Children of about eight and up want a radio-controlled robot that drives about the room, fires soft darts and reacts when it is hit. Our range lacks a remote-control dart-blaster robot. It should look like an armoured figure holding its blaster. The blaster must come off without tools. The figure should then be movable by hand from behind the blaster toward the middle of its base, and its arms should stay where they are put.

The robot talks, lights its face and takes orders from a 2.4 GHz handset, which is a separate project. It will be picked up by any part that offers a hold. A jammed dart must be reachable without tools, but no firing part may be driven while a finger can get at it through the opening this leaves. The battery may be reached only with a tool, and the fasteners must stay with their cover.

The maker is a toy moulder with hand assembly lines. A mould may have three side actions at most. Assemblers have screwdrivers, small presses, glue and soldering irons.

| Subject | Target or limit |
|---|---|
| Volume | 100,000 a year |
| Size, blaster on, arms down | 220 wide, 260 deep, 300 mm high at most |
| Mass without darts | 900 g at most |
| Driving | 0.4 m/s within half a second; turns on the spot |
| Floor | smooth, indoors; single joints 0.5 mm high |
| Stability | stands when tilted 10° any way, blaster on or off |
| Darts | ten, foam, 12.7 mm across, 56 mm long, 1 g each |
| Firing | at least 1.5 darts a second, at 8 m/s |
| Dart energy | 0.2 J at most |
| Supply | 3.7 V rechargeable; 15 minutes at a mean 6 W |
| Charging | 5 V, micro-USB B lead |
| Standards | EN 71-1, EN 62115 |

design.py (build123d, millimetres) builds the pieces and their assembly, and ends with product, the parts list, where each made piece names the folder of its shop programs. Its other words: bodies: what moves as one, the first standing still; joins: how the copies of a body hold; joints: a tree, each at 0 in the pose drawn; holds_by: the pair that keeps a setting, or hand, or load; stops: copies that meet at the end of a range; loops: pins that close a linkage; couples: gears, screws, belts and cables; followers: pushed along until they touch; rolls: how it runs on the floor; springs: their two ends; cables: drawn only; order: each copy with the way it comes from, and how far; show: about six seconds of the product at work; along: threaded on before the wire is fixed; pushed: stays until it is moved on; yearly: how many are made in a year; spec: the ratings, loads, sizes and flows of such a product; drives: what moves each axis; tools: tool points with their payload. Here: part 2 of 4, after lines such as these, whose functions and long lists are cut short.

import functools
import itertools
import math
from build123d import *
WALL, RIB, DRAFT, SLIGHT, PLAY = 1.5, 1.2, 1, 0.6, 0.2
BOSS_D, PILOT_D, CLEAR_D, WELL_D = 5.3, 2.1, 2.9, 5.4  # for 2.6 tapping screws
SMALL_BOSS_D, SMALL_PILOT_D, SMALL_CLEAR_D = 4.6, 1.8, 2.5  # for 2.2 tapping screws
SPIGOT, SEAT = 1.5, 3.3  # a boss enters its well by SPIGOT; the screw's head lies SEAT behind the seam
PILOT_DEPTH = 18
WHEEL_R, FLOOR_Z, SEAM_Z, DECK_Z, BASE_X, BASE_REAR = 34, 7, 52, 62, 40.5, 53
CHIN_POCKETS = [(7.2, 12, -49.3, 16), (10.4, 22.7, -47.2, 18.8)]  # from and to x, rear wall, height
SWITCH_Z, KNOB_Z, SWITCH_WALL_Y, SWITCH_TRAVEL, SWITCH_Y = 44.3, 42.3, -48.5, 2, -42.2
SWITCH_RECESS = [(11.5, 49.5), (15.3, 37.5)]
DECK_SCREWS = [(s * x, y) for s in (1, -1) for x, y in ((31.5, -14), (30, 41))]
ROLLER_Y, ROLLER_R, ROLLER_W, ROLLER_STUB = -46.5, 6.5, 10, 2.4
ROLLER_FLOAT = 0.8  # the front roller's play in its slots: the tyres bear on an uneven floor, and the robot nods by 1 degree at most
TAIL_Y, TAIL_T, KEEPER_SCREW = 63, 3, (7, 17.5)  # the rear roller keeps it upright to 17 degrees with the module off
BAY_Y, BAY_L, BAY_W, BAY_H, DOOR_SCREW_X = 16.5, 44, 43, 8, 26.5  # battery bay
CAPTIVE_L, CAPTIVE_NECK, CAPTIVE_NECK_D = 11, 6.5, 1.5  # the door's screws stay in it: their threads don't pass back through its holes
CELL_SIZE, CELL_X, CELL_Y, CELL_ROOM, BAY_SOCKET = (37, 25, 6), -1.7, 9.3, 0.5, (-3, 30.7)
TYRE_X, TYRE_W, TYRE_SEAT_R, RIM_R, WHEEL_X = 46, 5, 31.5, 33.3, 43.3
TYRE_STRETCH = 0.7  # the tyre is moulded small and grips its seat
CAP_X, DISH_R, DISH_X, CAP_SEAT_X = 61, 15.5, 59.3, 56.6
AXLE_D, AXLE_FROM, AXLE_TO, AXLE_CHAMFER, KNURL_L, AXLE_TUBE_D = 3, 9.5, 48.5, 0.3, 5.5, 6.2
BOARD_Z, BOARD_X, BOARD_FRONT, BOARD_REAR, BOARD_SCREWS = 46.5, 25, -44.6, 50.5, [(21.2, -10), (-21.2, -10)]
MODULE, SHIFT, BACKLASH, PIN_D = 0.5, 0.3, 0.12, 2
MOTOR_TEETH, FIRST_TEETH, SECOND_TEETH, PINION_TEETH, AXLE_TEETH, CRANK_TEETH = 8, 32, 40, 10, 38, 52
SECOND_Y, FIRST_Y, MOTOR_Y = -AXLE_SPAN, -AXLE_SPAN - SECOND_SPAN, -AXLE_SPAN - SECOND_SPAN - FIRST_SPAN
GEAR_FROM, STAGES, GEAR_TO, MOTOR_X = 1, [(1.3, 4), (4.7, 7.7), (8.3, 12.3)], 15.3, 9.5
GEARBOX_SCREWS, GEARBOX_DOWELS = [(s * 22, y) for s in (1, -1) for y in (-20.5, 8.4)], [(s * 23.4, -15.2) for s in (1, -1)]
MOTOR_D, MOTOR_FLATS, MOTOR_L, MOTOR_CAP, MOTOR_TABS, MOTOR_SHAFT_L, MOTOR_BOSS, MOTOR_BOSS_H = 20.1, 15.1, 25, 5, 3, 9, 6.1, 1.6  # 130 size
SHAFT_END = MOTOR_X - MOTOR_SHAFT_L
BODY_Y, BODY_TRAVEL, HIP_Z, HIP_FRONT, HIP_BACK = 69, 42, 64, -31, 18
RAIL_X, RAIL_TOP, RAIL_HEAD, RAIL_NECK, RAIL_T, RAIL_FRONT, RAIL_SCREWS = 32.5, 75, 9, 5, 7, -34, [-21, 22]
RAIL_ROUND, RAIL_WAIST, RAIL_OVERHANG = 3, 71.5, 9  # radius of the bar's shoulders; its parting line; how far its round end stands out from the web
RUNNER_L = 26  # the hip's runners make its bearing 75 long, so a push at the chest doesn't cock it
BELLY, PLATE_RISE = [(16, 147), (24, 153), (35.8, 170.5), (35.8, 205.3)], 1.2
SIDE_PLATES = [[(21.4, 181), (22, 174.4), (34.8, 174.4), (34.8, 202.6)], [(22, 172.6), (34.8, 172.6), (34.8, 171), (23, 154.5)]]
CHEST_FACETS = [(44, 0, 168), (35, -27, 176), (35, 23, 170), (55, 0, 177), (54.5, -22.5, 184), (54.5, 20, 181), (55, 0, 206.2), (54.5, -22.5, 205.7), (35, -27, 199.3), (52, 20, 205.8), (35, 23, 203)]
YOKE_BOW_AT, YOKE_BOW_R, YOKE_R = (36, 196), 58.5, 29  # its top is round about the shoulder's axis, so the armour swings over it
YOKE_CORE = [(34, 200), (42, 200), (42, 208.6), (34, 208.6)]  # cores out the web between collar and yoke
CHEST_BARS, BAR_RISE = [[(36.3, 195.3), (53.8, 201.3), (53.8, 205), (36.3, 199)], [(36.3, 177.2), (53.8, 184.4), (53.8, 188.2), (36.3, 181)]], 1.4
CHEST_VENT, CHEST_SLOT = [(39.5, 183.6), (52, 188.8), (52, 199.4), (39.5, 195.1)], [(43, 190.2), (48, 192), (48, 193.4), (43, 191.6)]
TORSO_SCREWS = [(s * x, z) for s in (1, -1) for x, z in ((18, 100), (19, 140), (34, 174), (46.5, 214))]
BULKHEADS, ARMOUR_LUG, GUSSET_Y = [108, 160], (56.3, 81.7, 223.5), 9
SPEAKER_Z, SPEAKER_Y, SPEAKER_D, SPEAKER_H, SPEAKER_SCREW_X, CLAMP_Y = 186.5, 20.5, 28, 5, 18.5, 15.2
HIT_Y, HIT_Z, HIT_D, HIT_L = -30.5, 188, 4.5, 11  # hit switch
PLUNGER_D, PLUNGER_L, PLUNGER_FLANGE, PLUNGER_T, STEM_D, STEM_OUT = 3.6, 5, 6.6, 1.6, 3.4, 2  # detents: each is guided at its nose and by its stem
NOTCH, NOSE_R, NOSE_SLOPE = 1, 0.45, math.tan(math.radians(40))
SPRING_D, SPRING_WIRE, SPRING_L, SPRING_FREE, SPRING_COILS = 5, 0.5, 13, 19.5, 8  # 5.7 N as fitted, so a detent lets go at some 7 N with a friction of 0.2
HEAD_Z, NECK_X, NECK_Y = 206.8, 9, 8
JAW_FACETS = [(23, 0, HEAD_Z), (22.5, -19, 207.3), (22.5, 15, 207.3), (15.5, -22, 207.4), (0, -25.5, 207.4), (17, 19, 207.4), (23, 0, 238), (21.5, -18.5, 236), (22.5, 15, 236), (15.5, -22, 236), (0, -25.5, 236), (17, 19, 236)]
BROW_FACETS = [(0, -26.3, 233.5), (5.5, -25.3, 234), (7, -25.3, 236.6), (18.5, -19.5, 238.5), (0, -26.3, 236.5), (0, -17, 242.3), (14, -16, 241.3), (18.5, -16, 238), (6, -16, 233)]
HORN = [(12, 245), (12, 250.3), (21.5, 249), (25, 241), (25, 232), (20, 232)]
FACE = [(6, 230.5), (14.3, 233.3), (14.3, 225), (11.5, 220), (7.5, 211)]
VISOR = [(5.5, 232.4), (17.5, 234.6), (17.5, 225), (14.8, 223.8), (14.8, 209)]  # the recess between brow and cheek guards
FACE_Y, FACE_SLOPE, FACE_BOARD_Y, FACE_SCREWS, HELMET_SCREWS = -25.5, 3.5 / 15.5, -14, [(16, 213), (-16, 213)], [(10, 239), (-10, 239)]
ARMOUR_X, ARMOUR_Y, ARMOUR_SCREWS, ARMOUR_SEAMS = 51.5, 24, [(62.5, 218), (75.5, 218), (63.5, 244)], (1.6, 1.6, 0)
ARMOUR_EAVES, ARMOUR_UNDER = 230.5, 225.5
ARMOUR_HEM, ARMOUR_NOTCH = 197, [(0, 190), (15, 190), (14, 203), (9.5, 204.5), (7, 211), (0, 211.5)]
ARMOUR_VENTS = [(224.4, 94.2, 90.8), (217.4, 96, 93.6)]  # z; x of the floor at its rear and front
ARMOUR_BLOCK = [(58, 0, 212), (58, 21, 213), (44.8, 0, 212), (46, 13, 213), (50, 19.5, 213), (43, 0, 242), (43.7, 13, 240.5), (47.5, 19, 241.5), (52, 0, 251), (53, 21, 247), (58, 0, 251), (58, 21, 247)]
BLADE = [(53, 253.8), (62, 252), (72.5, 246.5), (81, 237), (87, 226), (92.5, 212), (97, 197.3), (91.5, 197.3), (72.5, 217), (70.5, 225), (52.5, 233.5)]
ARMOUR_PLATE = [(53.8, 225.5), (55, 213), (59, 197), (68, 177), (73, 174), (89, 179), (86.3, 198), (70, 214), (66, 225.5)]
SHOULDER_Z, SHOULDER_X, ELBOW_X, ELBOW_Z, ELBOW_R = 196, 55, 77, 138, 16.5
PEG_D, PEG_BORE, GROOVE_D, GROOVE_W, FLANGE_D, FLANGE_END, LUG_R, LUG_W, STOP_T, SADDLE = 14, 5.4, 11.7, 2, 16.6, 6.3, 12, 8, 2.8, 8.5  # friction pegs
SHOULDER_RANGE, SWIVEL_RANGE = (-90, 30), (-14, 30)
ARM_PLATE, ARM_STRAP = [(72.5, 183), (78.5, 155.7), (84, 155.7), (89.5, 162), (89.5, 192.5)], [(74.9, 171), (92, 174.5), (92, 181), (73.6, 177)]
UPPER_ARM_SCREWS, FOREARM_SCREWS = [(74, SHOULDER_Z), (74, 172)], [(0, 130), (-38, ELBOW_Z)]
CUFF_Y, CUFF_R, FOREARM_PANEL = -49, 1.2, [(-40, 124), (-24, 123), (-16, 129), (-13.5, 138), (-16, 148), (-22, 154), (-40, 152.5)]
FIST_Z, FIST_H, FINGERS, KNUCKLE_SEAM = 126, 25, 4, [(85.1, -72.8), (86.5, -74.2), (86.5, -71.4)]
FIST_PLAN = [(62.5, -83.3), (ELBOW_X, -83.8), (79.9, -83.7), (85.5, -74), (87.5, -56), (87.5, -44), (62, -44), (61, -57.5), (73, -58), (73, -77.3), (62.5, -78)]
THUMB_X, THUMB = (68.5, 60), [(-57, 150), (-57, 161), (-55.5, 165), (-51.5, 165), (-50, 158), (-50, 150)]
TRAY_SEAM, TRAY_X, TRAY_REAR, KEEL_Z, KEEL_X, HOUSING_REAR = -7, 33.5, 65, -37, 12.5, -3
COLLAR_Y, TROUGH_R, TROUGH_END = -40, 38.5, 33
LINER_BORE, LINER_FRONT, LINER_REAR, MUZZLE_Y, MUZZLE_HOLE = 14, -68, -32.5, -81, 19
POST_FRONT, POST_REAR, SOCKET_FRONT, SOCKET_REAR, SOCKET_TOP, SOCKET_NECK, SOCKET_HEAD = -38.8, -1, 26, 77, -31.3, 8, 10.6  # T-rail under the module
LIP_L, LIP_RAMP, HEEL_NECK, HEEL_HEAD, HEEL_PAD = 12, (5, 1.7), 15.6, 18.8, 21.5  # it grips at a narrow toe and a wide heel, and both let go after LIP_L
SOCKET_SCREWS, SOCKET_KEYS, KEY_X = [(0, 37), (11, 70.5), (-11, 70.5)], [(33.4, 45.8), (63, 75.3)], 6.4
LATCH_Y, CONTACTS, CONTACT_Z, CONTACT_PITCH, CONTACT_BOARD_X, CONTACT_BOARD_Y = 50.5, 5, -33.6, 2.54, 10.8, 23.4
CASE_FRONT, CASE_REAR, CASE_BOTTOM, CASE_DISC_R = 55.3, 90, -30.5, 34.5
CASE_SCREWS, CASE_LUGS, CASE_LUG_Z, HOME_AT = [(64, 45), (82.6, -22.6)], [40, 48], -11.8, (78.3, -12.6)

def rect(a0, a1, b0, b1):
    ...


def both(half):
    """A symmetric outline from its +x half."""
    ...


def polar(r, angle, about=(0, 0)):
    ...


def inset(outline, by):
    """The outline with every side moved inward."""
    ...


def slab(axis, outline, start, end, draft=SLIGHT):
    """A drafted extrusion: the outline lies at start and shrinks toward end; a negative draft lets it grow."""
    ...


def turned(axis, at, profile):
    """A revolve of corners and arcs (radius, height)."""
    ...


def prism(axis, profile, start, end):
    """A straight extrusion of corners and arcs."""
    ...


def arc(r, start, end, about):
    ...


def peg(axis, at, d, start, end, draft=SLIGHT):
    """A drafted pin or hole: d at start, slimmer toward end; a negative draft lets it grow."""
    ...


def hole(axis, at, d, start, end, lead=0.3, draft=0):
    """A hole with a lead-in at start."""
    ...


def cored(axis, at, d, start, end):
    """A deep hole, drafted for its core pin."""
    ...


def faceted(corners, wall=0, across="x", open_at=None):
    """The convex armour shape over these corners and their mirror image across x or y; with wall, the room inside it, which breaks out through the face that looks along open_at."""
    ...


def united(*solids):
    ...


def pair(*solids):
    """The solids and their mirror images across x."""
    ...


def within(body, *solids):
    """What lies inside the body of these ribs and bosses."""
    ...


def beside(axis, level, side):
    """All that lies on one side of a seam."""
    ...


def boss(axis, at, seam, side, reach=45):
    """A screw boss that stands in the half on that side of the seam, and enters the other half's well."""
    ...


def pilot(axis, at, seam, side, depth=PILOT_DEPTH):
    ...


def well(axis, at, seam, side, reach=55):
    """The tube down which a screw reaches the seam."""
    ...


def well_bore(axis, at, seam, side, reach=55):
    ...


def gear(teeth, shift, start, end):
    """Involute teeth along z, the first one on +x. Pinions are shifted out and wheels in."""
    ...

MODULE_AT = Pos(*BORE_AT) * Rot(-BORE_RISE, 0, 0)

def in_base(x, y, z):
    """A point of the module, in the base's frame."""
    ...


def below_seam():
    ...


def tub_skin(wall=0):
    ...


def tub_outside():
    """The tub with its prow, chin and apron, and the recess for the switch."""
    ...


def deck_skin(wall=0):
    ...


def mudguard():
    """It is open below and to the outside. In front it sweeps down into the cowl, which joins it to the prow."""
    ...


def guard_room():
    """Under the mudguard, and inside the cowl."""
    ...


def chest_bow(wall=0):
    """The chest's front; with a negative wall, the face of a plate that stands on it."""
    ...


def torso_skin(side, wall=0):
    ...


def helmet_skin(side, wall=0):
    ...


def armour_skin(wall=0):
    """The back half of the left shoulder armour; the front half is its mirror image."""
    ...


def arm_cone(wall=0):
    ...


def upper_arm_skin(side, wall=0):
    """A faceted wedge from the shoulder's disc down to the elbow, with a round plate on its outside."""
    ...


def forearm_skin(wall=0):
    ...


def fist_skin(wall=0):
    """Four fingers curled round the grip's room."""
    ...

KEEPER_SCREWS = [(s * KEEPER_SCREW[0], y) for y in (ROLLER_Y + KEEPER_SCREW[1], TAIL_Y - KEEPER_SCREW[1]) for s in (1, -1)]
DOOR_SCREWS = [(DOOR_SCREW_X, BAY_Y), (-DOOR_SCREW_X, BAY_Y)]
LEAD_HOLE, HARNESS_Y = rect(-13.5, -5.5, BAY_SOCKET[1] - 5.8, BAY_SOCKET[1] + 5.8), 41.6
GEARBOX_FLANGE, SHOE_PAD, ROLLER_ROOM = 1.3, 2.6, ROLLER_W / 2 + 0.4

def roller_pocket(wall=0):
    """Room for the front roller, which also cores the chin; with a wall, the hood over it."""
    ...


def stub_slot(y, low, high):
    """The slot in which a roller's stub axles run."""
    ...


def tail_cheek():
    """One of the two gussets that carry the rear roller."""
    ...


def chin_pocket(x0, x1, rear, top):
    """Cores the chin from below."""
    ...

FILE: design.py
def make_tub():
    bay = rect(-BAY_L / 2, BAY_L / 2, BAY_Y - BAY_W / 2, BAY_Y + BAY_W / 2)
    bay_top, gearbox_seat, stub_top, door_tip = FLOOR_Z + BAY_H, WHEEL_R - GEARBOX_FLANGE, ROLLER_R + ROLLER_STUB / 2 + 0.05, FLOOR_Z - WALL + CAPTIVE_L
    with BuildPart() as tub:
        add(tub_outside())
        add(tub_skin(WALL).cut(switch_pad()), mode=Mode.SUBTRACT)
        add(pair(*(chin_pocket(*pocket) for pocket in CHIN_POCKETS)), mode=Mode.SUBTRACT)
        inside = [slab("z", inset(bay, -WALL), bay_top + WALL, FLOOR_Z, -SLIGHT)]
        inside += [roller_pocket(WALL), slab("z", rect(-10.2, 10.2, ROLLER_Y - 2.9, ROLLER_Y + 2.9), stub_top + ROLLER_FLOAT + WALL, FLOOR_Z, -SLIGHT)]
        inside += [peg("z", at, SMALL_BOSS_D, FLOOR_Z + 7, FLOOR_Z, -SLIGHT) for at in KEEPER_SCREWS] + [peg("z", at, BOSS_D, door_tip + 2, FLOOR_Z, -SLIGHT) for at in DOOR_SCREWS]
        inside += pair(slab("z", rect(BAY_L / 2 + 0.5, DOOR_SCREW_X, BAY_Y - 2.2, BAY_Y + 2.2), bay_top + WALL, FLOOR_Z, -SLIGHT))  # webs from the bay to its bosses
        inside += [peg("z", at, BOSS_D, gearbox_seat, FLOOR_Z, -SLIGHT) for at in GEARBOX_SCREWS]
        inside += [well("z", at, SEAM_Z, -1) for at in DECK_SCREWS]
        inside += pair(slab("z", rect(20.5, 20.5 + WALL, BOARD_REAR - 3, 56), BOARD_Z, FLOOR_Z, -SLIGHT))  # carry the board's rear edge
        add(within(tub_skin(WALL / 2), *inside))
        add(slab("z", bay, FLOOR_Z, bay_top), mode=Mode.SUBTRACT)
        end, flank = CELL_X + CELL_SIZE[0] / 2 + CELL_ROOM, CELL_Y + CELL_SIZE[1] / 2 + CELL_ROOM
        fences = [rect(end, end + WALL, BAY_Y - BAY_W / 2 - 0.5, CELL_Y + 2), rect(-BAY_L / 2 - 0.5, 8, flank, flank + WALL)]  # the cell lies between these
        add([slab("z", fence, bay_top + 0.5, FLOOR_Z + 1.6) for fence in fences])
        add(roller_pocket(), mode=Mode.SUBTRACT)
        add(pair(tail_cheek()))
        add([stub_slot(ROLLER_Y, 0, stub_top + ROLLER_FLOAT), stub_slot(TAIL_Y, 0, stub_top)], mode=Mode.SUBTRACT)
        add([cored("z", at, SMALL_PILOT_D, FLOOR_Z, FLOOR_Z + 5.8) for at in KEEPER_SCREWS], mode=Mode.SUBTRACT)
        neck = FLOOR_Z - WALL + CAPTIVE_NECK - PLAY
        add([bore for at in DOOR_SCREWS for bore in (cored("z", at, CLEAR_D, FLOOR_Z, neck), cored("z", at, SMALL_PILOT_D, neck, door_tip + 0.8))], mode=Mode.SUBTRACT)
        add([cored("z", at, PILOT_D, gearbox_seat, gearbox_seat - (PILOT_DEPTH if at[1] < 0 else 15)) for at in GEARBOX_SCREWS], mode=Mode.SUBTRACT)
        add([well_bore("z", at, SEAM_Z, -1) for at in DECK_SCREWS], mode=Mode.SUBTRACT)
        add(slab("z", LEAD_HOLE, bay_top - 0.5, bay_top + 2, 0), mode=Mode.SUBTRACT)  # the bay lead's plug passes here
        add(pair(slab("x", [(-3.6, SEAM_Z + 1), (-3.35, WHEEL_R - 1.4), (-1.4, WHEEL_R - 3.35), (1.4, WHEEL_R - 3.35), (3.35, WHEEL_R - 1.4), (3.6, SEAM_Z + 1)], 37, 42, 0)), mode=Mode.SUBTRACT)  # axle slots
        add(slab("y", [(-6.2, SEAM_Z + 1), (-6, 45.5), (6, 45.5), (6.2, SEAM_Z + 1)], 49, 55, 0), mode=Mode.SUBTRACT)  # micro-USB plug
        add(switch_slot(), mode=Mode.SUBTRACT)
    return tub.part


def switch_pad():
    """The walls of the switch's recess."""
    return slab("y", inset(both(SWITCH_RECESS), -WALL), SWITCH_WALL_Y + 2, -58, 0) & slab("z", rect(-20, 20, -59, SWITCH_WALL_Y + WALL), SEAM_Z, 30, -SLIGHT)


def switch_slot():
    return slab("y", rect(-4 - SWITCH_TRAVEL / 2, 4 + SWITCH_TRAVEL / 2, KNOB_Z - 2.05, KNOB_Z + 2.05), SWITCH_WALL_Y - 1, SWITCH_WALL_Y + 2.5, 0)


STRIP_Y, STRIP_TAIL = (SOCKET_FRONT + 1.1, SOCKET_FRONT + 5.8), SOCKET_FRONT + 4.3  # the contact strip's body and solder tails
STRIP_WINDOW = 11.4  # narrower than the strip, whose ends stand on the deck
LATCH_TIP = CASE_BOTTOM + NOTCH
LATCH_FOOT = LATCH_TIP - PLUNGER_L - PLUNGER_T - SPRING_L


def make_deck():
    _, spring_y, spring_z = in_base(0, LATCH_Y, LATCH_FOOT)
    cup = rect(-3.6, 3.6, spring_y - 2.9, spring_y + 7.4)
    below = lambda level: MODULE_AT * beside("z", level, -1)
    rail_screws = [(s * RAIL_X, y) for s in (1, -1) for y in RAIL_SCREWS]
    shoe_screws, stem_y = [in_base(*at, KEEL_Z - PLAY - SHOE_PAD / 2)[:2] for at in SOCKET_SCREWS], in_base(0, LATCH_Y, LATCH_FOOT - WALL / 2)[1]
    key = lambda start, end: faceted([(x, y, KEEL_Z - PLAY + z) for z, lean, back in ((-0.5, 0, 0), (2.2, 0.15, 0.9)) for x in (KEY_X - 1.6 + lean, KEY_X - 0.05 - lean) for y in (start + lean, end - back)], across="")
    with BuildPart() as deck:
        add([deck_skin(), *pair(mudguard(), slab("z", rect(39.4, 41.6, -40.8, 42), SEAM_Z, DECK_Z))])
        add([deck_skin(WALL), *pair(*guard_room()), below_seam()], mode=Mode.SUBTRACT)
        add([boss("z", at, SEAM_Z, 1, DECK_Z - SEAM_Z - 0.5) for at in DECK_SCREWS])
        add(pair(slab("z", rect(39.1, 40.3, -3.2, 3.2), SEAM_Z + 1, WHEEL_R + AXLE_TUBE_D / 2, 0.5)))  # tongues close the axle slots and stand on the outer bearings
        add((slab("z", inset(cup, -1.3), 72, spring_z - 4, SLIGHT) & below(KEEL_Z - 1)).solid().cut(below(LATCH_FOOT - WALL)))  # cup for the latch's spring
        add(slab("z", cup, spring_z - 2, 75, -SLIGHT).cut(below(LATCH_FOOT)), mode=Mode.SUBTRACT)
        pads = [slab("z", rect(-4, 4, POST_FRONT + 6.8, spring_y - 3.5), 76, 65, 0.5), *(peg("z", at, 7, 66, 58) for at in shoe_screws[1:])]
        add([(pad & below(KEEL_Z - 1)).solid().cut(below(KEEL_Z - PLAY - SHOE_PAD)) for pad in pads])  # under the shoe's screws
        add(pair(*(MODULE_AT * key(*ends) for ends in SOCKET_KEYS)))  # four keys aim the shoe and take side knocks
        add(slab("z", rect(-STEM_D / 2 - 0.1, STEM_D / 2 + 0.1, stem_y - STEM_D / 2 - 0.38, stem_y + STEM_D / 2 + 0.38), spring_z - 4, spring_z + 2, 0), mode=Mode.SUBTRACT)  # guides the latch's stem
        add([pilot("z", at, SEAM_Z, 1, 10) for at in DECK_SCREWS], mode=Mode.SUBTRACT)
        add([hole("z", at, CLEAR_D, DECK_Z - 2, DECK_Z + 1, 0) for at in rail_screws], mode=Mode.SUBTRACT)
        add([hole("z", at, 3.5, 58, 80, 0) for at in shoe_screws], mode=Mode.SUBTRACT)
        add(slab("z", rect(-STRIP_WINDOW / 2, STRIP_WINDOW / 2, POST_FRONT + 1.7, POST_FRONT + 6.5), 68, 80, 0), mode=Mode.SUBTRACT)  # the contact strip's plug passes here, end first
        add(slab("z", rect(-8, 8, HARNESS_Y - 2.4, HARNESS_Y + 2.4), DECK_Z - 2, DECK_Z + 1, 0), mode=Mode.SUBTRACT)  # the hip covers the harness over its whole travel
        add(slab("y", rect(-6.2, 6.2, SEAM_Z - 1, SEAM_Z + 1.5), 50, 55, 0), mode=Mode.SUBTRACT)  # micro-USB plug
    return deck.part


def make_battery_door():
    with BuildPart() as door:
        with BuildSketch():
            RectangleRounded(2 * DOOR_SCREW_X + 7, BAY_W + 4, 3)
        extrude(amount=-WALL)
        with BuildSketch():  # the rim that finds the bay
            RectangleRounded(BAY_L - 2 * PLAY, BAY_W - 2 * PLAY, 1)
            RectangleRounded(BAY_L - 2.6, BAY_W - 2.6, 0.3, mode=Mode.SUBTRACT)
        extrude(amount=1.2)
        with GridLocations(2 * DOOR_SCREW_X, 0, 2, 1):
            Hole(SMALL_PILOT_D / 2)
    return door.part


def make_roller():
    r, half, stub = ROLLER_R, ROLLER_W / 2, ROLLER_STUB / 2
    side = [(r - 0.4, half - 1), (r - 1.2, half), (r - 2.3, half), (r - 2.4, 0.9), (stub + 0.7, 0.9), (stub + 0.6, half), (stub, half), (stub, 8.1), (stub - 0.3, 8.4), (0, 8.4)]
    with BuildPart() as roller:
        add(turned("x", (0, 0), [*((a, -h) for a, h in reversed(side)), (r, 0), *side]))
    return roller.part


def make_roller_keeper():
    """A fork under a roller's stub axles."""
    x, y = KEEPER_SCREW
    with BuildPart() as keeper:
        with BuildSketch():
            with Locations((0, (y - 1.5) / 2)):
                RectangleRounded(2 * x + 7, y + 8.5, 2)
        extrude(amount=-WALL)
        add(slab("x", [(-4.5, -1), (-2, -2.9), (2, -2.9), (4.5, -1)], -9.9, 9.9, 0))  # cheeks under the stub axles
        add(slab("z", rect(-ROLLER_ROOM, ROLLER_ROOM, -ROLLER_R - 0.6, ROLLER_R + 0.6), -4, 1, 0), mode=Mode.SUBTRACT)
        add(stub_slot(0, ROLLER_R - ROLLER_STUB / 2 - 0.15 - FLOOR_Z, 2), mode=Mode.SUBTRACT)
        with Locations((x, y), (-x, y)):
            Hole(SMALL_CLEAR_D / 2)
    return keeper.part

def make_switch_knob():
    """The origin lies on the wall's inner face."""
    lever = SWITCH_Z - KNOB_Z
    with BuildPart() as knob:
        add(slab("y", rect(-6.5, 6.5, -2.6, lever + 2), 0.4, 2.3, 0))
        add(slab("y", rect(-2.3, 2.3, -1.9, 1.9), 0.4, -5, 2))
        add(slab("y", rect(-1.15, 1.15, lever - 1, lever + 4), 0.4, 3, 0), mode=Mode.SUBTRACT)  # fork for the switch's lever
    return knob.part


def gearbox_half(side):
    """Both gear trains lie in the seam; the origin is on the axles."""
    reach, flats = MODULE * SECOND_TEETH / 2 + 1, MOTOR_FLATS / 2 + 0.15
    train = rect(-GEAR_TO - PLAY, GEAR_TO + PLAY, MOTOR_Y - 3.2, reach)
    cradle = rect(MOTOR_X - 0.1, MOTOR_X + MOTOR_L + PLAY, MOTOR_Y - flats, MOTOR_Y + flats)
    walls = [(7.9, MOTOR_Y - flats - WALL), (31, MOTOR_Y - flats - WALL), (31, MOTOR_Y + 3.3), (36.2, MOTOR_Y + 3.3), (36.2, MOTOR_Y + flats + WALL), (7.9, MOTOR_Y + flats + WALL)]
    flange = both([(26, MOTOR_Y + flats), (26, -4.6), (38, -4.6), (38, 4.6), (26, 4.6), (26, reach + WALL)])
    with BuildPart() as half:
        add(slab("z", flange, 0, side * GEARBOX_FLANGE, 0))
        add(slab("z", inset(train, -WALL), 0, side * (reach + WALL)))
        add(pair(slab("z", walls, 0, side * (MOTOR_D / 2 + 0.1 + WALL))))
        add(within(beside("z", 0, side), peg("x", (0, 0), AXLE_TUBE_D, -41.3, 41.3, 0), peg("x", (SECOND_Y, 0), 5, -19.5, 19.5, 0)))
        if side > 0:
            add([peg("z", at, BOSS_D, BOARD_Z - WHEEL_R, 1, -SLIGHT) for at in BOARD_SCREWS])
            add([cored("z", at, PILOT_D, BOARD_Z - WHEEL_R, 1.6) for at in BOARD_SCREWS], mode=Mode.SUBTRACT)
            add([hole("z", at, 2.3, 0, 3) for at in GEARBOX_DOWELS], mode=Mode.SUBTRACT)
        else:
            add([turned("z", at, [(0, 0), (1.1, 0), (1.1, 1.4), (0.7, 2), (0, 2)]) for at in GEARBOX_DOWELS])
            collar = [(BOSS_D / 2 + 0.1, -GEARBOX_FLANGE), (3.8, -GEARBOX_FLANGE), (3.75, -3), (BOSS_D / 2 + 0.45, -3), (BOSS_D / 2 + 0.12, -2.5)]
            add([turned("z", at, collar) for at in GEARBOX_SCREWS])  # these find the tub's bosses
        ribs = [slab("z", rect(-0.7, 0.7, MOTOR_Y + 3.6, reach + 1), 0, side * 12, -SLIGHT), *pair(slab("z", rect(8.15, MOTOR_X - 0.1, MOTOR_Y - 9, -17.5), 0, side * 12, -0.5), slab("z", rect(9, 11.4, FIRST_Y - 2.3, FIRST_Y + 2.3), 0, side * 12, -SLIGHT))]
        add(slab("z", train, 0, side * reach).cut(*ribs), mode=Mode.SUBTRACT)
        add(pair(slab("z", inset(cradle, 0.01), 0, side * (MOTOR_D / 2 + 0.1), 0.5).cut(ribs[1])), mode=Mode.SUBTRACT)
        seats = [(MOTOR_Y, MOTOR_BOSS + 0.1, 7, 10), (FIRST_Y, PIN_D + 0.04, 0, 10.1), (SECOND_Y, PIN_D + 0.04, 0, 18.1), (0, AXLE_D + 0.2, 15, 42), (0, AXLE_D + 1, 20, 36)]
        for y, d, start, end in seats:
            add(pair(peg("x", (y, 0), d, start, end, 0)), mode=Mode.SUBTRACT)
        add([hole("z", at, CLEAR_D, -3, 3, 0) for at in GEARBOX_SCREWS], mode=Mode.SUBTRACT)
    return half.part


def make_gearbox_base():
    return gearbox_half(-1)


def make_gearbox_lid():
    return gearbox_half(1)


def make_motor_pinion():
    with BuildPart() as pinion:
        add(gear(MOTOR_TEETH, SHIFT, SHAFT_END, STAGES[0][1] + 1.2))
        Hole((PIN_D - 0.04) / 2)  # pressed on the motor's shaft until it is flush with its end
    return pinion.part


def cluster(teeth, stage, end):
    """A wheel with the next stage's pinion on it, free on its pin."""
    with BuildPart() as part:
        add(gear(teeth, -SHIFT, *STAGES[stage]))
        add(gear(PINION_TEETH, SHIFT, STAGES[stage][1], STAGES[stage + 1][1] + 0.2))
        add(peg("z", (0, 0), 3.8, STAGES[stage][0], GEAR_FROM, 0))
        if end:
            add(peg("z", (0, 0), 3.8, STAGES[stage + 1][1], end, 0))
        waist = ((end or STAGES[stage + 1][1]) + GEAR_FROM) / 2
        add([peg("z", (0, 0), PIN_D + 0.08, waist, waist + way * 8, -0.5) for way in (1, -1)], mode=Mode.SUBTRACT)
    return part.part


def make_first_gear():
    return cluster(FIRST_TEETH, 0, None)


def make_second_gear():
    return cluster(SECOND_TEETH, 1, GEAR_TO - PLAY)


def dished(teeth):
    """A last wheel, cored to a web from both faces."""
    low, high = STAGES[2]
    rim = MODULE * teeth / 2 - 2.4
    return gear(teeth, -SHIFT, low, high).cut(*(turned("z", (0, 0), [(3.2, a), (rim, a), (rim, b), (3.2, b)]) for a, b in ((low - 1, low + 1.1), (high - 1.1, high + 1))))


def make_axle_gear():
    with BuildPart() as wheel:
        add(dished(AXLE_TEETH))
        add(peg("z", (0, 0), 6.4, STAGES[2][1], GEAR_TO, 0))
        add(hole("z", (0, 0), AXLE_D - 0.08, GEAR_TO, AXLE_FROM), mode=Mode.SUBTRACT)  # pressed on the axle's knurl, down to this floor
    return wheel.part


def make_axle():
    """Knurled over KNURL_L at each end."""
    with BuildPart() as axle:
        Cylinder(AXLE_D / 2, AXLE_TO - AXLE_FROM, align=(Align.CENTER, Align.CENTER, Align.MIN))
        chamfer(axle.edges().filter_by(GeomType.CIRCLE), AXLE_CHAMFER)
    return axle.part


def make_wheel():
    web, seat = TYRE_X + TYRE_W, CAP_SEAT_X - WALL
    with BuildPart() as wheel:
        add(turned("x", (0, 0), [(0, 41.6), (3.3, 41.6), (3.4, web - WALL), (TYRE_SEAT_R - 1.7, web - WALL), (TYRE_SEAT_R - 1.6, TYRE_X - 1.2), (RIM_R - 1.6, TYRE_X - 1.5), (RIM_R - 1.5, WHEEL_X), (RIM_R, WHEEL_X), (RIM_R - 0.1, TYRE_X),
                                 (TYRE_SEAT_R, TYRE_X), (TYRE_SEAT_R - 0.1, web + 1.2), (TYRE_SEAT_R - 0.4, web + 1.5), (TYRE_SEAT_R - 1.4, web + 1.5), (TYRE_SEAT_R - 1.5, web), (2.4, web), (2.3, seat), (0, seat)]))
        add([Rot(60 * k, 0, 0) * slab("x", rect(3, TYRE_SEAT_R - 1, -0.5, 0.5), web - 4, web - 1, 0) for k in range(6)])  # spokes
        add([hole("x", (0, 0), AXLE_D - 0.04, 41.6, AXLE_TO), cored("x", (0, 0), SMALL_PILOT_D, seat, AXLE_TO + 1)], mode=Mode.SUBTRACT)
    return wheel.part


def make_wheel_cap():
    edge, groove = TYRE_X + TYRE_W, DISH_X - 0.7
    outside = [(RIM_R, edge), (RIM_R - 0.2, 54.3), (31.6, 55.3), [(31, 56.3), (28, 59.2), (24, CAP_X)], (DISH_R + 2.5, CAP_X), (DISH_R, groove), (DISH_R - 0.9, groove), (DISH_R - 1.3, DISH_X),
               (4.8, DISH_X), (4.4, DISH_X + 0.7), (2.6, DISH_X + 0.7), (2.4, CAP_SEAT_X), (SMALL_CLEAR_D / 2, CAP_SEAT_X)]
    inside = [(SMALL_CLEAR_D / 2, CAP_SEAT_X - WALL), (3.8, CAP_SEAT_X - WALL), (3.9, DISH_X - WALL), (DISH_R - 2.5, DISH_X - WALL), (DISH_R - 1.8, groove - WALL), (DISH_R + 0.7, groove - WALL), (DISH_R + 3.2, CAP_X - WALL),
              [(23.7, CAP_X - WALL), (27.2, 57.9), (30, 55)], (31.5, 53.3), (TYRE_SEAT_R + 0.1, edge)]
    band = turned("x", (0, 0), [(27.3, 58.5), (30.6, 54.9), (32.9, 53.9), (32.7, 56.2), (30.6, 58.8), (27.4, 60.6)])
    pad = band & slab("x", [(25, -6), (34, -10), (34, 10), (25, 6)], 53, 63, 3)
    with BuildPart() as cap:
        add(turned("x", (0, 0), outside + inside))
        add([Rot(45 + 90 * k, 0, 0) * pad for k in range(4)])
        add([Rot(180 * k, 0, 0) * slab("x", rect(11, DISH_R + 2.2, -1, 1), groove - 0.05, CAP_X - 0.5, 0) for k in range(2)])
    return cap.part


def make_tyre():
    with BuildPart() as tyre:
        with BuildSketch(Plane.YZ.offset(TYRE_X)):
            Circle(WHEEL_R)
            Circle(TYRE_SEAT_R - TYRE_STRETCH, mode=Mode.SUBTRACT)
        extrude(amount=TYRE_W)
    return tyre.part


def make_rail():
    """A round-ended bar on a web, which the hip slides on; the origin lies on the floor under its middle line, at the wheels' axis."""
    under, tail, web = RAIL_TOP - RAIL_T, BODY_Y + HIP_BACK, RAIL_FRONT + RAIL_OVERHANG
    lug = (BODY_Y + HIP_FRONT + WALL, tail - WALL - BODY_TRAVEL)
    half, ball = RAIL_HEAD / 2, RAIL_HEAD / 2 + 1
    side = [arc(1, -90, -DRAFT, (half - 1.04, under + 1)), (half, RAIL_WAIST), arc(RAIL_ROUND, 5, 90, (half - RAIL_ROUND - 0.03, RAIL_TOP - RAIL_ROUND))]
    nose = turned("y", (0, RAIL_WAIST), [arc(ball, -90, 0, (0, RAIL_FRONT + ball)), (ball, tail - 0.1), (0, tail)])  # it lifts the hip's plunger on the way in
    with BuildPart() as rail:
        add(united(*pair(prism("y", [(0, under), *side, (0, RAIL_TOP)], RAIL_FRONT - 1, tail))) & nose)
        add(slab("z", rect(-RAIL_NECK / 2, RAIL_NECK / 2, web, tail - 0.2), under, DECK_Z))
        add(slab("z", rect(-RAIL_HEAD / 2 + 0.1, RAIL_HEAD / 2 - 0.1, *lug), under + 1, under - 1.8, 0))  # stops the hip at both ends
        for start, end in ((RAIL_FRONT + 2.3, web - 0.5), (RAIL_SCREWS[0] + 2.6, RAIL_SCREWS[1] - 2.6), (RAIL_SCREWS[1] + 2.6, tail - 1.6)):
            add(slab("z", rect(-1.3, 1.3, start, end), DECK_Z, RAIL_TOP - 2.2), mode=Mode.SUBTRACT)
        add([cored("z", (0, y), PILOT_D, DECK_Z, RAIL_TOP - 2.2) for y in RAIL_SCREWS], mode=Mode.SUBTRACT)
        add([slab("x", notch(y, RAIL_TOP, -1), -6, 6, 0) for y in (BODY_Y, BODY_Y - BODY_TRAVEL)], mode=Mode.SUBTRACT)
    return rail.part


def notch(at, face, way):
    """The outline of a detent's notch, which goes that way into the face."""
    mouth = NOSE_R + (NOTCH + 1) / NOSE_SLOPE
    return [(at - mouth, face - way), (at - NOSE_R, face + way * NOTCH), (at + NOSE_R, face + way * NOTCH), (at + mouth, face - way)]


def stem(seat):
    """The outline of a stem, from where its spring bears to beyond the spring's far seat."""
    end = seat - SPRING_L - STEM_OUT
    return [(STEM_D / 2, seat), (STEM_D / 2, end + 0.4), (STEM_D / 2 - 0.4, end), (0, end)]


def make_plunger():
    """The nose points along z from the flange's face."""
    r = PLUNGER_D / 2
    with BuildPart() as plunger:
        add(turned("z", (0, 0), [(0, PLUNGER_L), (NOSE_R, PLUNGER_L), (r, PLUNGER_L - (r - NOSE_R) * NOSE_SLOPE), (r, 0), (PLUNGER_FLANGE / 2, 0), (PLUNGER_FLANGE / 2, -PLUNGER_T), *stem(-PLUNGER_T)]))
    return plunger.part


def make_spring():
    with BuildPart() as spring:
        with BuildSketch():
            Circle(SPRING_D / 2)
            Circle(SPRING_D / 2 - SPRING_WIRE, mode=Mode.SUBTRACT)
        extrude(amount=SPRING_L)
    return spring.part


def make_module_shoe():
    """The stepped T-rail that the module slides onto, in the module's frame."""
    foot, under, heel = KEEL_Z - PLAY, KEEL_Z + WALL + PLAY, SOCKET_REAR - LIP_L
    (run, rise), strip = LIP_RAMP, CONTACTS * CONTACT_PITCH / 2 + 0.1
    neck = both([(SOCKET_NECK - 0.5, SOCKET_FRONT), (SOCKET_NECK, SOCKET_FRONT + 1.5), (SOCKET_NECK, heel), (HEEL_NECK - 1, heel), (HEEL_NECK, heel + 2.5), (HEEL_NECK, SOCKET_REAR)])
    ear = lambda root, x, y: slab("z", [(root - 1.2, y + 0.2), (x - 1, y + 0.2), (x, y + 2.6), (x, y + LIP_L - 0.2), (root - 1.2, y + LIP_L - 0.2)], under, SOCKET_TOP).cut(slab("x", [(y, under), (y, under + rise), (y + run, under)], 0, 25, 0))
    with BuildPart() as socket:
        add([slab("z", neck, under + rise, end) for end in (foot, SOCKET_TOP)])
        add(pair(ear(SOCKET_NECK, SOCKET_HEAD, SOCKET_FRONT), ear(HEEL_NECK, HEEL_HEAD, heel)))  # their ramps draw the module down
        add(slab("z", both([(strip - 0.7, SOCKET_FRONT - 1), (strip - 0.7, STRIP_Y[0] - 0.05), (strip, STRIP_Y[0] - 0.05), (strip, STRIP_Y[1] + 0.1)]), foot, SOCKET_TOP - 1.2), mode=Mode.SUBTRACT)  # contact strip
        (start, end), (_, last) = SOCKET_KEYS
        pockets = [both([(2.6, LATCH_Y - 10.5), (2.6, start - 0.1), (KEY_X, start - 0.1), (KEY_X, end + 0.1)]), rect(-KEY_X, KEY_X, LATCH_Y + 4.7, last + 0.1)]  # the deck's keys stand in these
        add([slab("z", pocket, foot, SOCKET_TOP - WALL) for pocket in pockets], mode=Mode.SUBTRACT)
        add([cored("z", at, PILOT_D, foot, SOCKET_TOP + 1) for at in SOCKET_SCREWS], mode=Mode.SUBTRACT)
        add([peg("z", (0, LATCH_Y), PLUNGER_D + 0.3, LATCH_TIP - PLUNGER_L, SOCKET_TOP + 1), hole("z", (0, LATCH_Y), PLUNGER_FLANGE + 0.4, foot, LATCH_TIP - PLUNGER_L)], mode=Mode.SUBTRACT)
    return socket.part


# Upper body. side is -1 for a front half and 1 for a back half

DETENT_Z = RAIL_TOP - NOTCH + PLUNGER_L  # the face of the plunger's flange
HEEL_ROOM = 16.5  # the depth of the notch in the hip's floor


def lug_stop(angle):
    """Where the corner of a peg's lug lies at that angle: along the seam, and how far from it."""
    return polar(LUG_W / 2, abs(angle) + 90, polar(LUG_R, abs(angle)))


def torso_half(side):
    rib = lambda x0, x1, z0, z1, start=0: slab("y", rect(x0, x1, z0, z1), side * start, side * 36, -0.5)
    saddle, seat = SHOULDER_X - SADDLE, DETENT_Z + PLUNGER_T + SPRING_L
    drop, stop = lug_stop(SHOULDER_RANGE[1]) if side > 0 else (-(LUG_W + STOP_T) / 2 - 0.05, FLANGE_D / 2)  # raised level, the peg's lug lies under the front rib
    inside = [(boss if side < 0 else well)("y", at, 0, side) for at in TORSO_SCREWS]
    inside += pair(rib(saddle - 1.1, saddle + 1.1, SHOULDER_Z - LUG_R - 1, 208), rib(saddle - FLANGE_END, saddle - 1, SHOULDER_Z - drop - STOP_T / 2, SHOULDER_Z - drop + STOP_T / 2, stop))
    inside += [rib(RAIL_X - 4.5, 42, DETENT_Z - 2.8, DETENT_Z - 0.3), rib(RAIL_X - 4.5, 47, seat - 1.3, seat + 1.3)]  # guide and spring seat of the detent
    inside += [half for z in BULKHEADS for half in pair(rib(9, 46, z - RIB / 2, z + RIB / 2))]
    with BuildPart() as torso:
        add(torso_skin(side))
        if side < 0:
            add(pair(*(slab("y", bar, -22, -30, 3) & faceted(CHEST_FACETS, -BAR_RISE) for bar in CHEST_BARS), *(slab("y", plate, -20, -36) & chest_bow(0.3 - PLATE_RISE) for plate in SIDE_PLATES)))
            add(pair(*(slab("y", outline, -30, -21, 0).cut(faceted(CHEST_FACETS, depth)) for outline, depth in ((CHEST_VENT, 0.4), (CHEST_SLOT, 0.7)))), mode=Mode.SUBTRACT)
        add(torso_skin(side, WALL), mode=Mode.SUBTRACT)
        if side < 0:
            inside.append(peg("y", (0, HIT_Z), HIT_D + 2.6, HIT_Y + 4.5, -36, -SLIGHT))
        else:
            add(pair(slab("y", YOKE_CORE, 0, 13.2)), mode=Mode.SUBTRACT)
            inside += [peg("y", (0, SPEAKER_Z), SPEAKER_D + 2.8, SPEAKER_Y - 2.5, 24, -SLIGHT), *pair(peg("y", (SPEAKER_SCREW_X, SPEAKER_Z), SMALL_BOSS_D, CLAMP_Y, 24, -SLIGHT))]
        add(within(torso_skin(side, WALL / 2), *inside))
        if side < 0:
            add([pilot("y", at, 0, side, PILOT_DEPTH if at[1] < 120 else 16 if at[1] < 200 else 12.5) for at in TORSO_SCREWS], mode=Mode.SUBTRACT)
            add(cored("y", (0, HIT_Z), HIT_D + 0.2, HIT_Y + 4.5, HIT_Y), mode=Mode.SUBTRACT)
        else:
            add([well_bore("y", at, 0, side) for at in TORSO_SCREWS], mode=Mode.SUBTRACT)
            add([hole("y", (0, SPEAKER_Z), SPEAKER_D + 0.3, SPEAKER_Y - 2.5, SPEAKER_Y), hole("y", (0, SPEAKER_Z), SPEAKER_D - 4, SPEAKER_Y - 1, 23 - WALL, 0)], mode=Mode.SUBTRACT)
            add(pair(cored("y", (SPEAKER_SCREW_X, SPEAKER_Z), SMALL_PILOT_D, CLAMP_Y, 23 - WALL)), mode=Mode.SUBTRACT)
            add([slab("y", rect(-half, half, SPEAKER_Z + z - 1, SPEAKER_Z + z + 1), 20, 24, 0) for z, half in ((-8, 7), (-4, 10), (0, 11), (4, 10), (8, 7))], mode=Mode.SUBTRACT)  # grille
        add(pair(peg("x", (0, SHOULDER_Z), PEG_D + 0.2, saddle - 2, 57, 0)), mode=Mode.SUBTRACT)
        add([peg("z", (RAIL_X, 0), d + 0.2, low, high, 0) for d, low, high in ((PLUNGER_D, RAIL_TOP, DETENT_Z), (SPRING_D + 0.2, seat - 3, seat), (STEM_D, seat, seat + 3))], mode=Mode.SUBTRACT)
        add(slab("z", rect(-NECK_X - 0.15, NECK_X + 0.15, -NECK_Y - 0.1, NECK_Y + 0.1), 203, 208, 0) & slab("y", rect(-NECK_X - 0.15, NECK_X + 0.15, 200, 210), 0, side * 10), mode=Mode.SUBTRACT)
        end = HIP_FRONT if side < 0 else HIP_BACK
        neck, head = rect(RAIL_X - RAIL_NECK / 2 - 0.25, RAIL_X + RAIL_NECK / 2 + 0.25, 60, RAIL_TOP), rect(RAIL_X - RAIL_HEAD / 2 - 0.25, RAIL_X + RAIL_HEAD / 2 + 0.25, RAIL_TOP - RAIL_T - PLAY, RAIL_TOP + 0.05)
        tip = end - RUNNER_L * (side < 0)
        if side < 0:
            add(pair(slab("y", inset(head, -WALL - 0.3), end, tip)))  # runners
        add(pair(slab("y", neck, tip + side, 0, -0.5), slab("y", head, tip, end - 3 * side, -0.5)), mode=Mode.SUBTRACT)
        add(slab("y", rect(-8, 8, 60, HIP_Z + 4), end - side * WALL, 0, -0.5), mode=Mode.SUBTRACT)  # the harness enters here
        if side < 0:
            add(slab("y", rect(-HEEL_PAD - 0.8, HEEL_PAD + 0.8, 60, HIP_Z + 9.5), end - 1, end + HEEL_ROOM), mode=Mode.SUBTRACT)  # the hip slides over the shoe's heel
    return torso.part


def make_torso_front():
    return torso_half(-1)


def make_torso_back():
    return torso_half(1)


def make_speaker_clamp():
    with BuildPart() as clamp:
        with BuildSketch():
            SlotCenterToCenter(2 * SPEAKER_SCREW_X, 7)
            with GridLocations(2 * SPEAKER_SCREW_X, 0, 2, 1):
                Circle(SMALL_CLEAR_D / 2, mode=Mode.SUBTRACT)
        extrude(amount=WALL)
        add(pair(slab("z", rect(12, SPEAKER_D / 2 - 0.4, -2.5, 2.5), 0, CLAMP_Y - SPEAKER_Y + 1.1)))  # feet on the speaker's rim
    return clamp.part


def helmet_half(side):
    neck = lambda x, y, z0, z1: slab("y", rect(-x, x, z0, z1), 0, side * y)
    with BuildPart() as helmet:
        add(helmet_skin(side))
        add(faceted(BROW_FACETS) if side < 0 else pair(slab("y", HORN, 0, 9, 6)))
        add([neck(NECK_X, NECK_Y, 203.5, HEAD_Z + 1), neck(NECK_X + 2.5, NECK_Y + 2.5, 202.7, 204.6)])
        add([helmet_skin(side, WALL), slab("y", rect(WALL - NECK_X, NECK_X - WALL, 201, 210), 0, side * (NECK_Y - WALL))], mode=Mode.SUBTRACT)
        add(within(helmet_skin(side, WALL / 2), *((boss if side < 0 else well)("y", at, 0, side) for at in HELMET_SCREWS)))
        add([pilot("y", at, 0, side, 17) if side < 0 else well_bore("y", at, 0, side) for at in HELMET_SCREWS], mode=Mode.SUBTRACT)
        if side < 0:
            add(within(helmet_skin(side, WALL / 2), *(peg("y", at, SMALL_BOSS_D, FACE_BOARD_Y, -26, -SLIGHT) for at in FACE_SCREWS)))
            add([cored("y", at, SMALL_PILOT_D, FACE_BOARD_Y, FACE_BOARD_Y - 5.8) for at in FACE_SCREWS], mode=Mode.SUBTRACT)
            add([slab("y", inset(both(FACE), -0.1), -30, -18, 0), slab("y", both(VISOR), -30, -18, 0).cut(faceted(JAW_FACETS, 0.5))], mode=Mode.SUBTRACT)
    return helmet.part


def make_helmet_front():
    return helmet_half(-1)


def make_helmet_back():
    return helmet_half(1)


def make_face_lens():
    layer = lambda start, end: slab("z", [(x, FACE_Y + y + abs(x) * FACE_SLOPE) for y, way in ((start, 1), (end, -1)) for x in (-20, 0, 20)[::way]], 205, 240, 0)
    mask = both([(9, 227.5), (10, 224.5), (3, 214.5)])
    with BuildPart() as lens:
        add(slab("y", both(FACE), -30, -15, 0) & layer(0.3, 2))
        add(slab("y", inset(both(FACE), -0.9), -30, -15, 0) & layer(1.7, 2.8))  # flange behind the helmet's window
        add(slab("y", mask, -30, -15, 0) & layer(-0.4, 1))
        add(slab("y", both([(5.5, 224.5), (1.2, 217.5)]), -30, -15, 0) & layer(-1, 0.5), mode=Mode.SUBTRACT)
        add([peg("y", at, 2, FACE_BOARD_Y - 0.05, FACE_Y + 2.3 + abs(at[0]) * FACE_SLOPE, -SLIGHT) for at in ((11.5, 228.5), (-11.5, 228.5), (4.5, 212.8), (-4.5, 212.8))])  # the board holds these posts
    return lens.part


def armour_half(side, hand):
    """hand is 1 for the robot's left and -1 for its right."""
    flip = lambda solid: solid.mirror(Plane.XZ) if side < 0 else solid
    rim = slab("y", ARMOUR_PLATE, ARMOUR_Y - WALL, ARMOUR_Y - 5, 1).cut(slab("y", inset(ARMOUR_PLATE, WALL), ARMOUR_Y, ARMOUR_Y - 6, -1), slab("y", rect(40, 100, 192, 230), 0, 30, 0))
    hood = (faceted(ARMOUR_BLOCK, across="y") & beside("x", ARMOUR_X + 1.3, -1)).cut(peg("x", (0, SHOULDER_Z), 2 * YOKE_R + 0.8, 40, 60, 0))  # the inner block comes down round the yoke
    under = united(slab("y", rect(40, 66, 185, ARMOUR_UNDER), 0, ARMOUR_Y - WALL), slab("y", rect(39, ARMOUR_X + 1.7, 184, ARMOUR_UNDER + 0.2), 26, 19)).cut(hood)
    with BuildPart() as armour:
        add(flip(armour_skin()))
        add([flip(s) for s in (armour_skin(WALL), under, slab("y", rect(40, 110, 180, ARMOUR_HEM), 26, 0))], mode=Mode.SUBTRACT)
        add(flip(slab("x", ARMOUR_NOTCH, 92, 105, 0)), mode=Mode.SUBTRACT)
        add([flip(s) for s in (slab("y", ARMOUR_PLATE, ARMOUR_Y - WALL, ARMOUR_Y + 1, 10), slab("y", inset(BLADE, 0.3), ARMOUR_Y - 0.5, ARMOUR_Y + 0.8, 10), *rim.solids())])
        add([(peg("y", at, BOSS_D, seam + SPIGOT, 1 - ARMOUR_Y, -SLIGHT) if side < 0 else well("y", at, seam, 1, ARMOUR_Y - 1 - seam)) for at, seam in zip(ARMOUR_SCREWS, ARMOUR_SEAMS)])
        if side < 0:
            add([slab("y", outline, -seam, 1 - ARMOUR_Y, -0.5) for (x, z), seam in zip(ARMOUR_SCREWS[:2], ARMOUR_SEAMS) for outline in (rect(x - 4, x + 4, z - 0.5, z + 0.5), rect(x - 0.5, x + 0.5, z - 6, z + 5))])  # these ribs bear on the arm's lug
            add([slab("z", [(rear, -8), (front, -17), (front - 0.1, -22), (105, -22), (105, -8)], z, z + RIB, 0) for z, rear, front in ARMOUR_VENTS], mode=Mode.SUBTRACT)
        add([(pilot("y", at, seam, -1, 19) if side < 0 else well_bore("y", at, seam, 1)) for at, seam in zip(ARMOUR_SCREWS, ARMOUR_SEAMS)], mode=Mode.SUBTRACT)
        if hand < 0:
            mirror(about=Plane.YZ, mode=Mode.REPLACE)
    return armour.part


def make_left_armour_front():
    return armour_half(-1, 1)


def make_left_armour_back():
    return armour_half(1, 1)


def make_right_armour_front():
    return armour_half(-1, -1)


def make_right_armour_back():
    return armour_half(1, -1)


def friction_peg(axis, at, face):
    """A peg with an O-ring groove and a flange, which runs down its axis from the face of the part that holds it."""
    r, g, low, high = PEG_D / 2, GROOVE_D / 2, SADDLE - GROOVE_W / 2, SADDLE + GROOVE_W / 2
    steps = [(0, -2), (r, -2), (r, low - 0.05), (g, low), (g, high), (r, high + 0.05), (r, SADDLE + 1.4), (FLANGE_D / 2, SADDLE + 1.45), (FLANGE_D / 2, SADDLE + FLANGE_END - 0.1), (2, SADDLE + FLANGE_END), (0, SADDLE + FLANGE_END)]
    return turned(axis, at, [(a, face - s) for a, s in steps])

def upper_arm_half(side, hand):
    top, lug, (inner, outer, crest) = ELBOW_Z + ELBOW_R, (SADDLE + 1.6, SADDLE + FLANGE_END - 0.2), ARMOUR_LUG
    gusset = lambda x: faceted([(x + way * (0.9 - y / 100), side * y, z) for way in (1, -1) for y, z in ((0, SHOULDER_Z + 2), (GUSSET_Y, SHOULDER_Z + 2.2), (GUSSET_Y, crest - 6), (5, crest - 0.1), (0, crest))], across="")
    with BuildPart() as arm:
        add([upper_arm_skin(side), friction_peg("x", (0, SHOULDER_Z), SHOULDER_X), friction_peg("z", (ELBOW_X, 0), top)])
        add(slab("y", rect(SHOULDER_X - lug[1], SHOULDER_X - lug[0], SHOULDER_Z - LUG_R, SHOULDER_Z - 5), side * LUG_W / 2, 0, -SLIGHT))  # stop lugs
        add(slab("y", rect(ELBOW_X - LUG_W / 2, ELBOW_X + LUG_W / 2, top - lug[1], top - lug[0]), LUG_R, 5, -0.5))
        add(slab("y", ARM_STRAP, 0, side * 14, DRAFT) & arm_cone(-0.6))  # strap round the arm
        add([slab("y", rect(inner + 0.75, outer - 0.75, SHOULDER_Z + 4, crest), 0, side * 1.6, 0), *(gusset(x) for x in (inner + 0.75, (inner + outer) / 2, outer - 0.75))])  # the shoulder armour is clamped on this lug
        add([hole("y", at, BOSS_D + 0.3, -2, 2, 0) for at in ARMOUR_SCREWS[:2]], mode=Mode.SUBTRACT)
        add([upper_arm_skin(side, WALL), peg("x", (0, SHOULDER_Z), PEG_BORE, 40, 60, 0), peg("z", (ELBOW_X, 0), PEG_BORE, 138, 159, 0), beside("y", 0, -side)], mode=Mode.SUBTRACT)
        add(within(upper_arm_skin(side, WALL / 2), *((boss if side < 0 else well)("y", at, 0, side) for at in UPPER_ARM_SCREWS)))
        add([pilot("y", at, 0, side, depth) if side < 0 else well_bore("y", at, 0, side) for at, depth in zip(UPPER_ARM_SCREWS, (12, 9))], mode=Mode.SUBTRACT)
        if hand < 0:
            mirror(about=Plane.YZ, mode=Mode.REPLACE)
    return arm.part


def make_left_upper_arm_front():
    return upper_arm_half(-1, 1)


def make_left_upper_arm_back():
    return upper_arm_half(1, 1)


def make_right_upper_arm_front():
    return upper_arm_half(-1, -1)


def make_right_upper_arm_back():
    return upper_arm_half(1, -1)


def forearm_half(side, hand):
    """side is 1 for the outer half and -1 for the inner one."""
    top, fist_top = ELBOW_Z + ELBOW_R, FIST_Z + FIST_H
    behind, stop = lug_stop(SWIVEL_RANGE[side > 0])
    rib = lambda y0, y1, z0, z1, start=0: slab("x", rect(y0, y1, z0, z1), ELBOW_X + side * start, ELBOW_X + side * 22, -0.5)
    groove = lambda z: slab("z", rect(55, 95, -90, -73), z - 0.5, z + 0.5, 0).cut(*(slab("z", inset(FIST_PLAN, 0.4), z, z + way * 0.6, -45) for way in (1, -1)))
    window = rect(THUMB[0][0], THUMB[-1][0], fist_top - 3, fist_top + 1)
    inside = [(boss if side > 0 else well)("x", at, ELBOW_X, side, 25) for at in FOREARM_SCREWS]
    inside += [rib(-16, 16, top - SADDLE - 1.1, top - SADDLE + 1.1), rib(behind - STOP_T / 2, behind + STOP_T / 2, top - SADDLE - FLANGE_END, top - SADDLE - 1, stop)]
    with BuildPart() as forearm:
        add([forearm_skin(), fist_skin()])
        add([s for k in range(1, FINGERS) for s in groove(FIST_Z + k * FIST_H / FINGERS).solids()], mode=Mode.SUBTRACT)
        if side > 0:
            add(slab("x", FOREARM_PANEL, ELBOW_X + 6, 100, 3) & forearm_skin(-1))
            add(turned("x", (0, ELBOW_Z), [(11, 90), (13.8, 90), (13.3, 91.4), (11.8, 91.4)]).cut(slab("x", rect(-20, -8, 120, 160), 85, 95, 0)))
            add(slab("x", rect(-70, -58, 144.5, fist_top - 0.8), 84, 90, 2) & slab("z", inset(FIST_PLAN, -0.8), 140, 155, 0))  # knuckle plate
            add(slab("z", KNUCKLE_SEAM, FIST_Z - 1, fist_top + 1, 0), mode=Mode.SUBTRACT)
        add([forearm_skin(WALL), fist_skin(WALL), beside("x", ELBOW_X, -side)], mode=Mode.SUBTRACT)
        add(within(forearm_skin(WALL / 2), *inside))
        add([pilot("x", at, ELBOW_X, side, depth) if side > 0 else well_bore("x", at, ELBOW_X, side) for at, depth in zip(FOREARM_SCREWS, (13, 15.5))], mode=Mode.SUBTRACT)
        add(peg("z", (ELBOW_X, 0), PEG_D + 0.2, top - SADDLE - 2, top + 3, 0), mode=Mode.SUBTRACT)
        if side < 0:  # the core reaches the thumb through a window, which a tongue on the outer half closes
            add(slab("x", inset(window, -0.05), THUMB_X[0], ELBOW_X + 1, -SLIGHT), mode=Mode.SUBTRACT)
            add(slab("x", THUMB, *THUMB_X))
            add(slab("x", inset([(y, max(z, fist_top)) for y, z in THUMB], WALL), THUMB_X[1] - 0.1, THUMB_X[0] - WALL), mode=Mode.SUBTRACT)
        else:
            add(slab("x", rect(THUMB[0][0] + 0.1, THUMB[-1][0] - 0.1, fist_top - WALL, fist_top), ELBOW_X, THUMB_X[0] + PLAY))
        if hand < 0:
            mirror(about=Plane.YZ, mode=Mode.REPLACE)
    return forearm.part


def make_left_forearm_outer():
    return forearm_half(1, 1)


def make_left_forearm_inner():
    return forearm_half(-1, 1)


def make_right_forearm_outer():
    return forearm_half(1, -1)


def make_right_forearm_inner():
    return forearm_half(-1, -1)


# Dart module

MODULE_JOINT = TRAY_SEAM - 6  # the housing's bosses meet the tray's wells here
CASE_LUG_SCREWS = [(s * 27.5, y) for s in (1, -1) for y in CASE_LUGS]
CENTRE_IN, CENTRE_D, CENTRE_EARS, CENTRE_STOP, CENTRE_SEAT = 2, 13, 16, -7.05, -2.9  # the drum's sprung centre: all that stands out of the housing is its cone, so the drum pushes it aside
CENTRE_BACK = CENTRE_STOP - 0.3 - WALL
LINER_COLLAR, LINER_SADDLE = (20.5, COLLAR_Y + 1.9, COLLAR_Y + 3.3), -35.6  # behind the housing's and the tray's walls
DART_GATE, WIRE_GUARD = 16.6, (7.6, 11.8, -30.1)
TAB_X, TAB_Z = 16.3, (TRAY_SEAM + 0.1, 6)  # the muzzle's hooks


def dart_way():
    """The bore between the flywheels, with a funnel toward the drum."""
    r = LINER_BORE / 2
    return turned("y", (0, 0), [(0, LINER_REAR - 1), (r, LINER_REAR - 1), (r, -9), (r + 0.7, -4.5), (0, -4.5)])
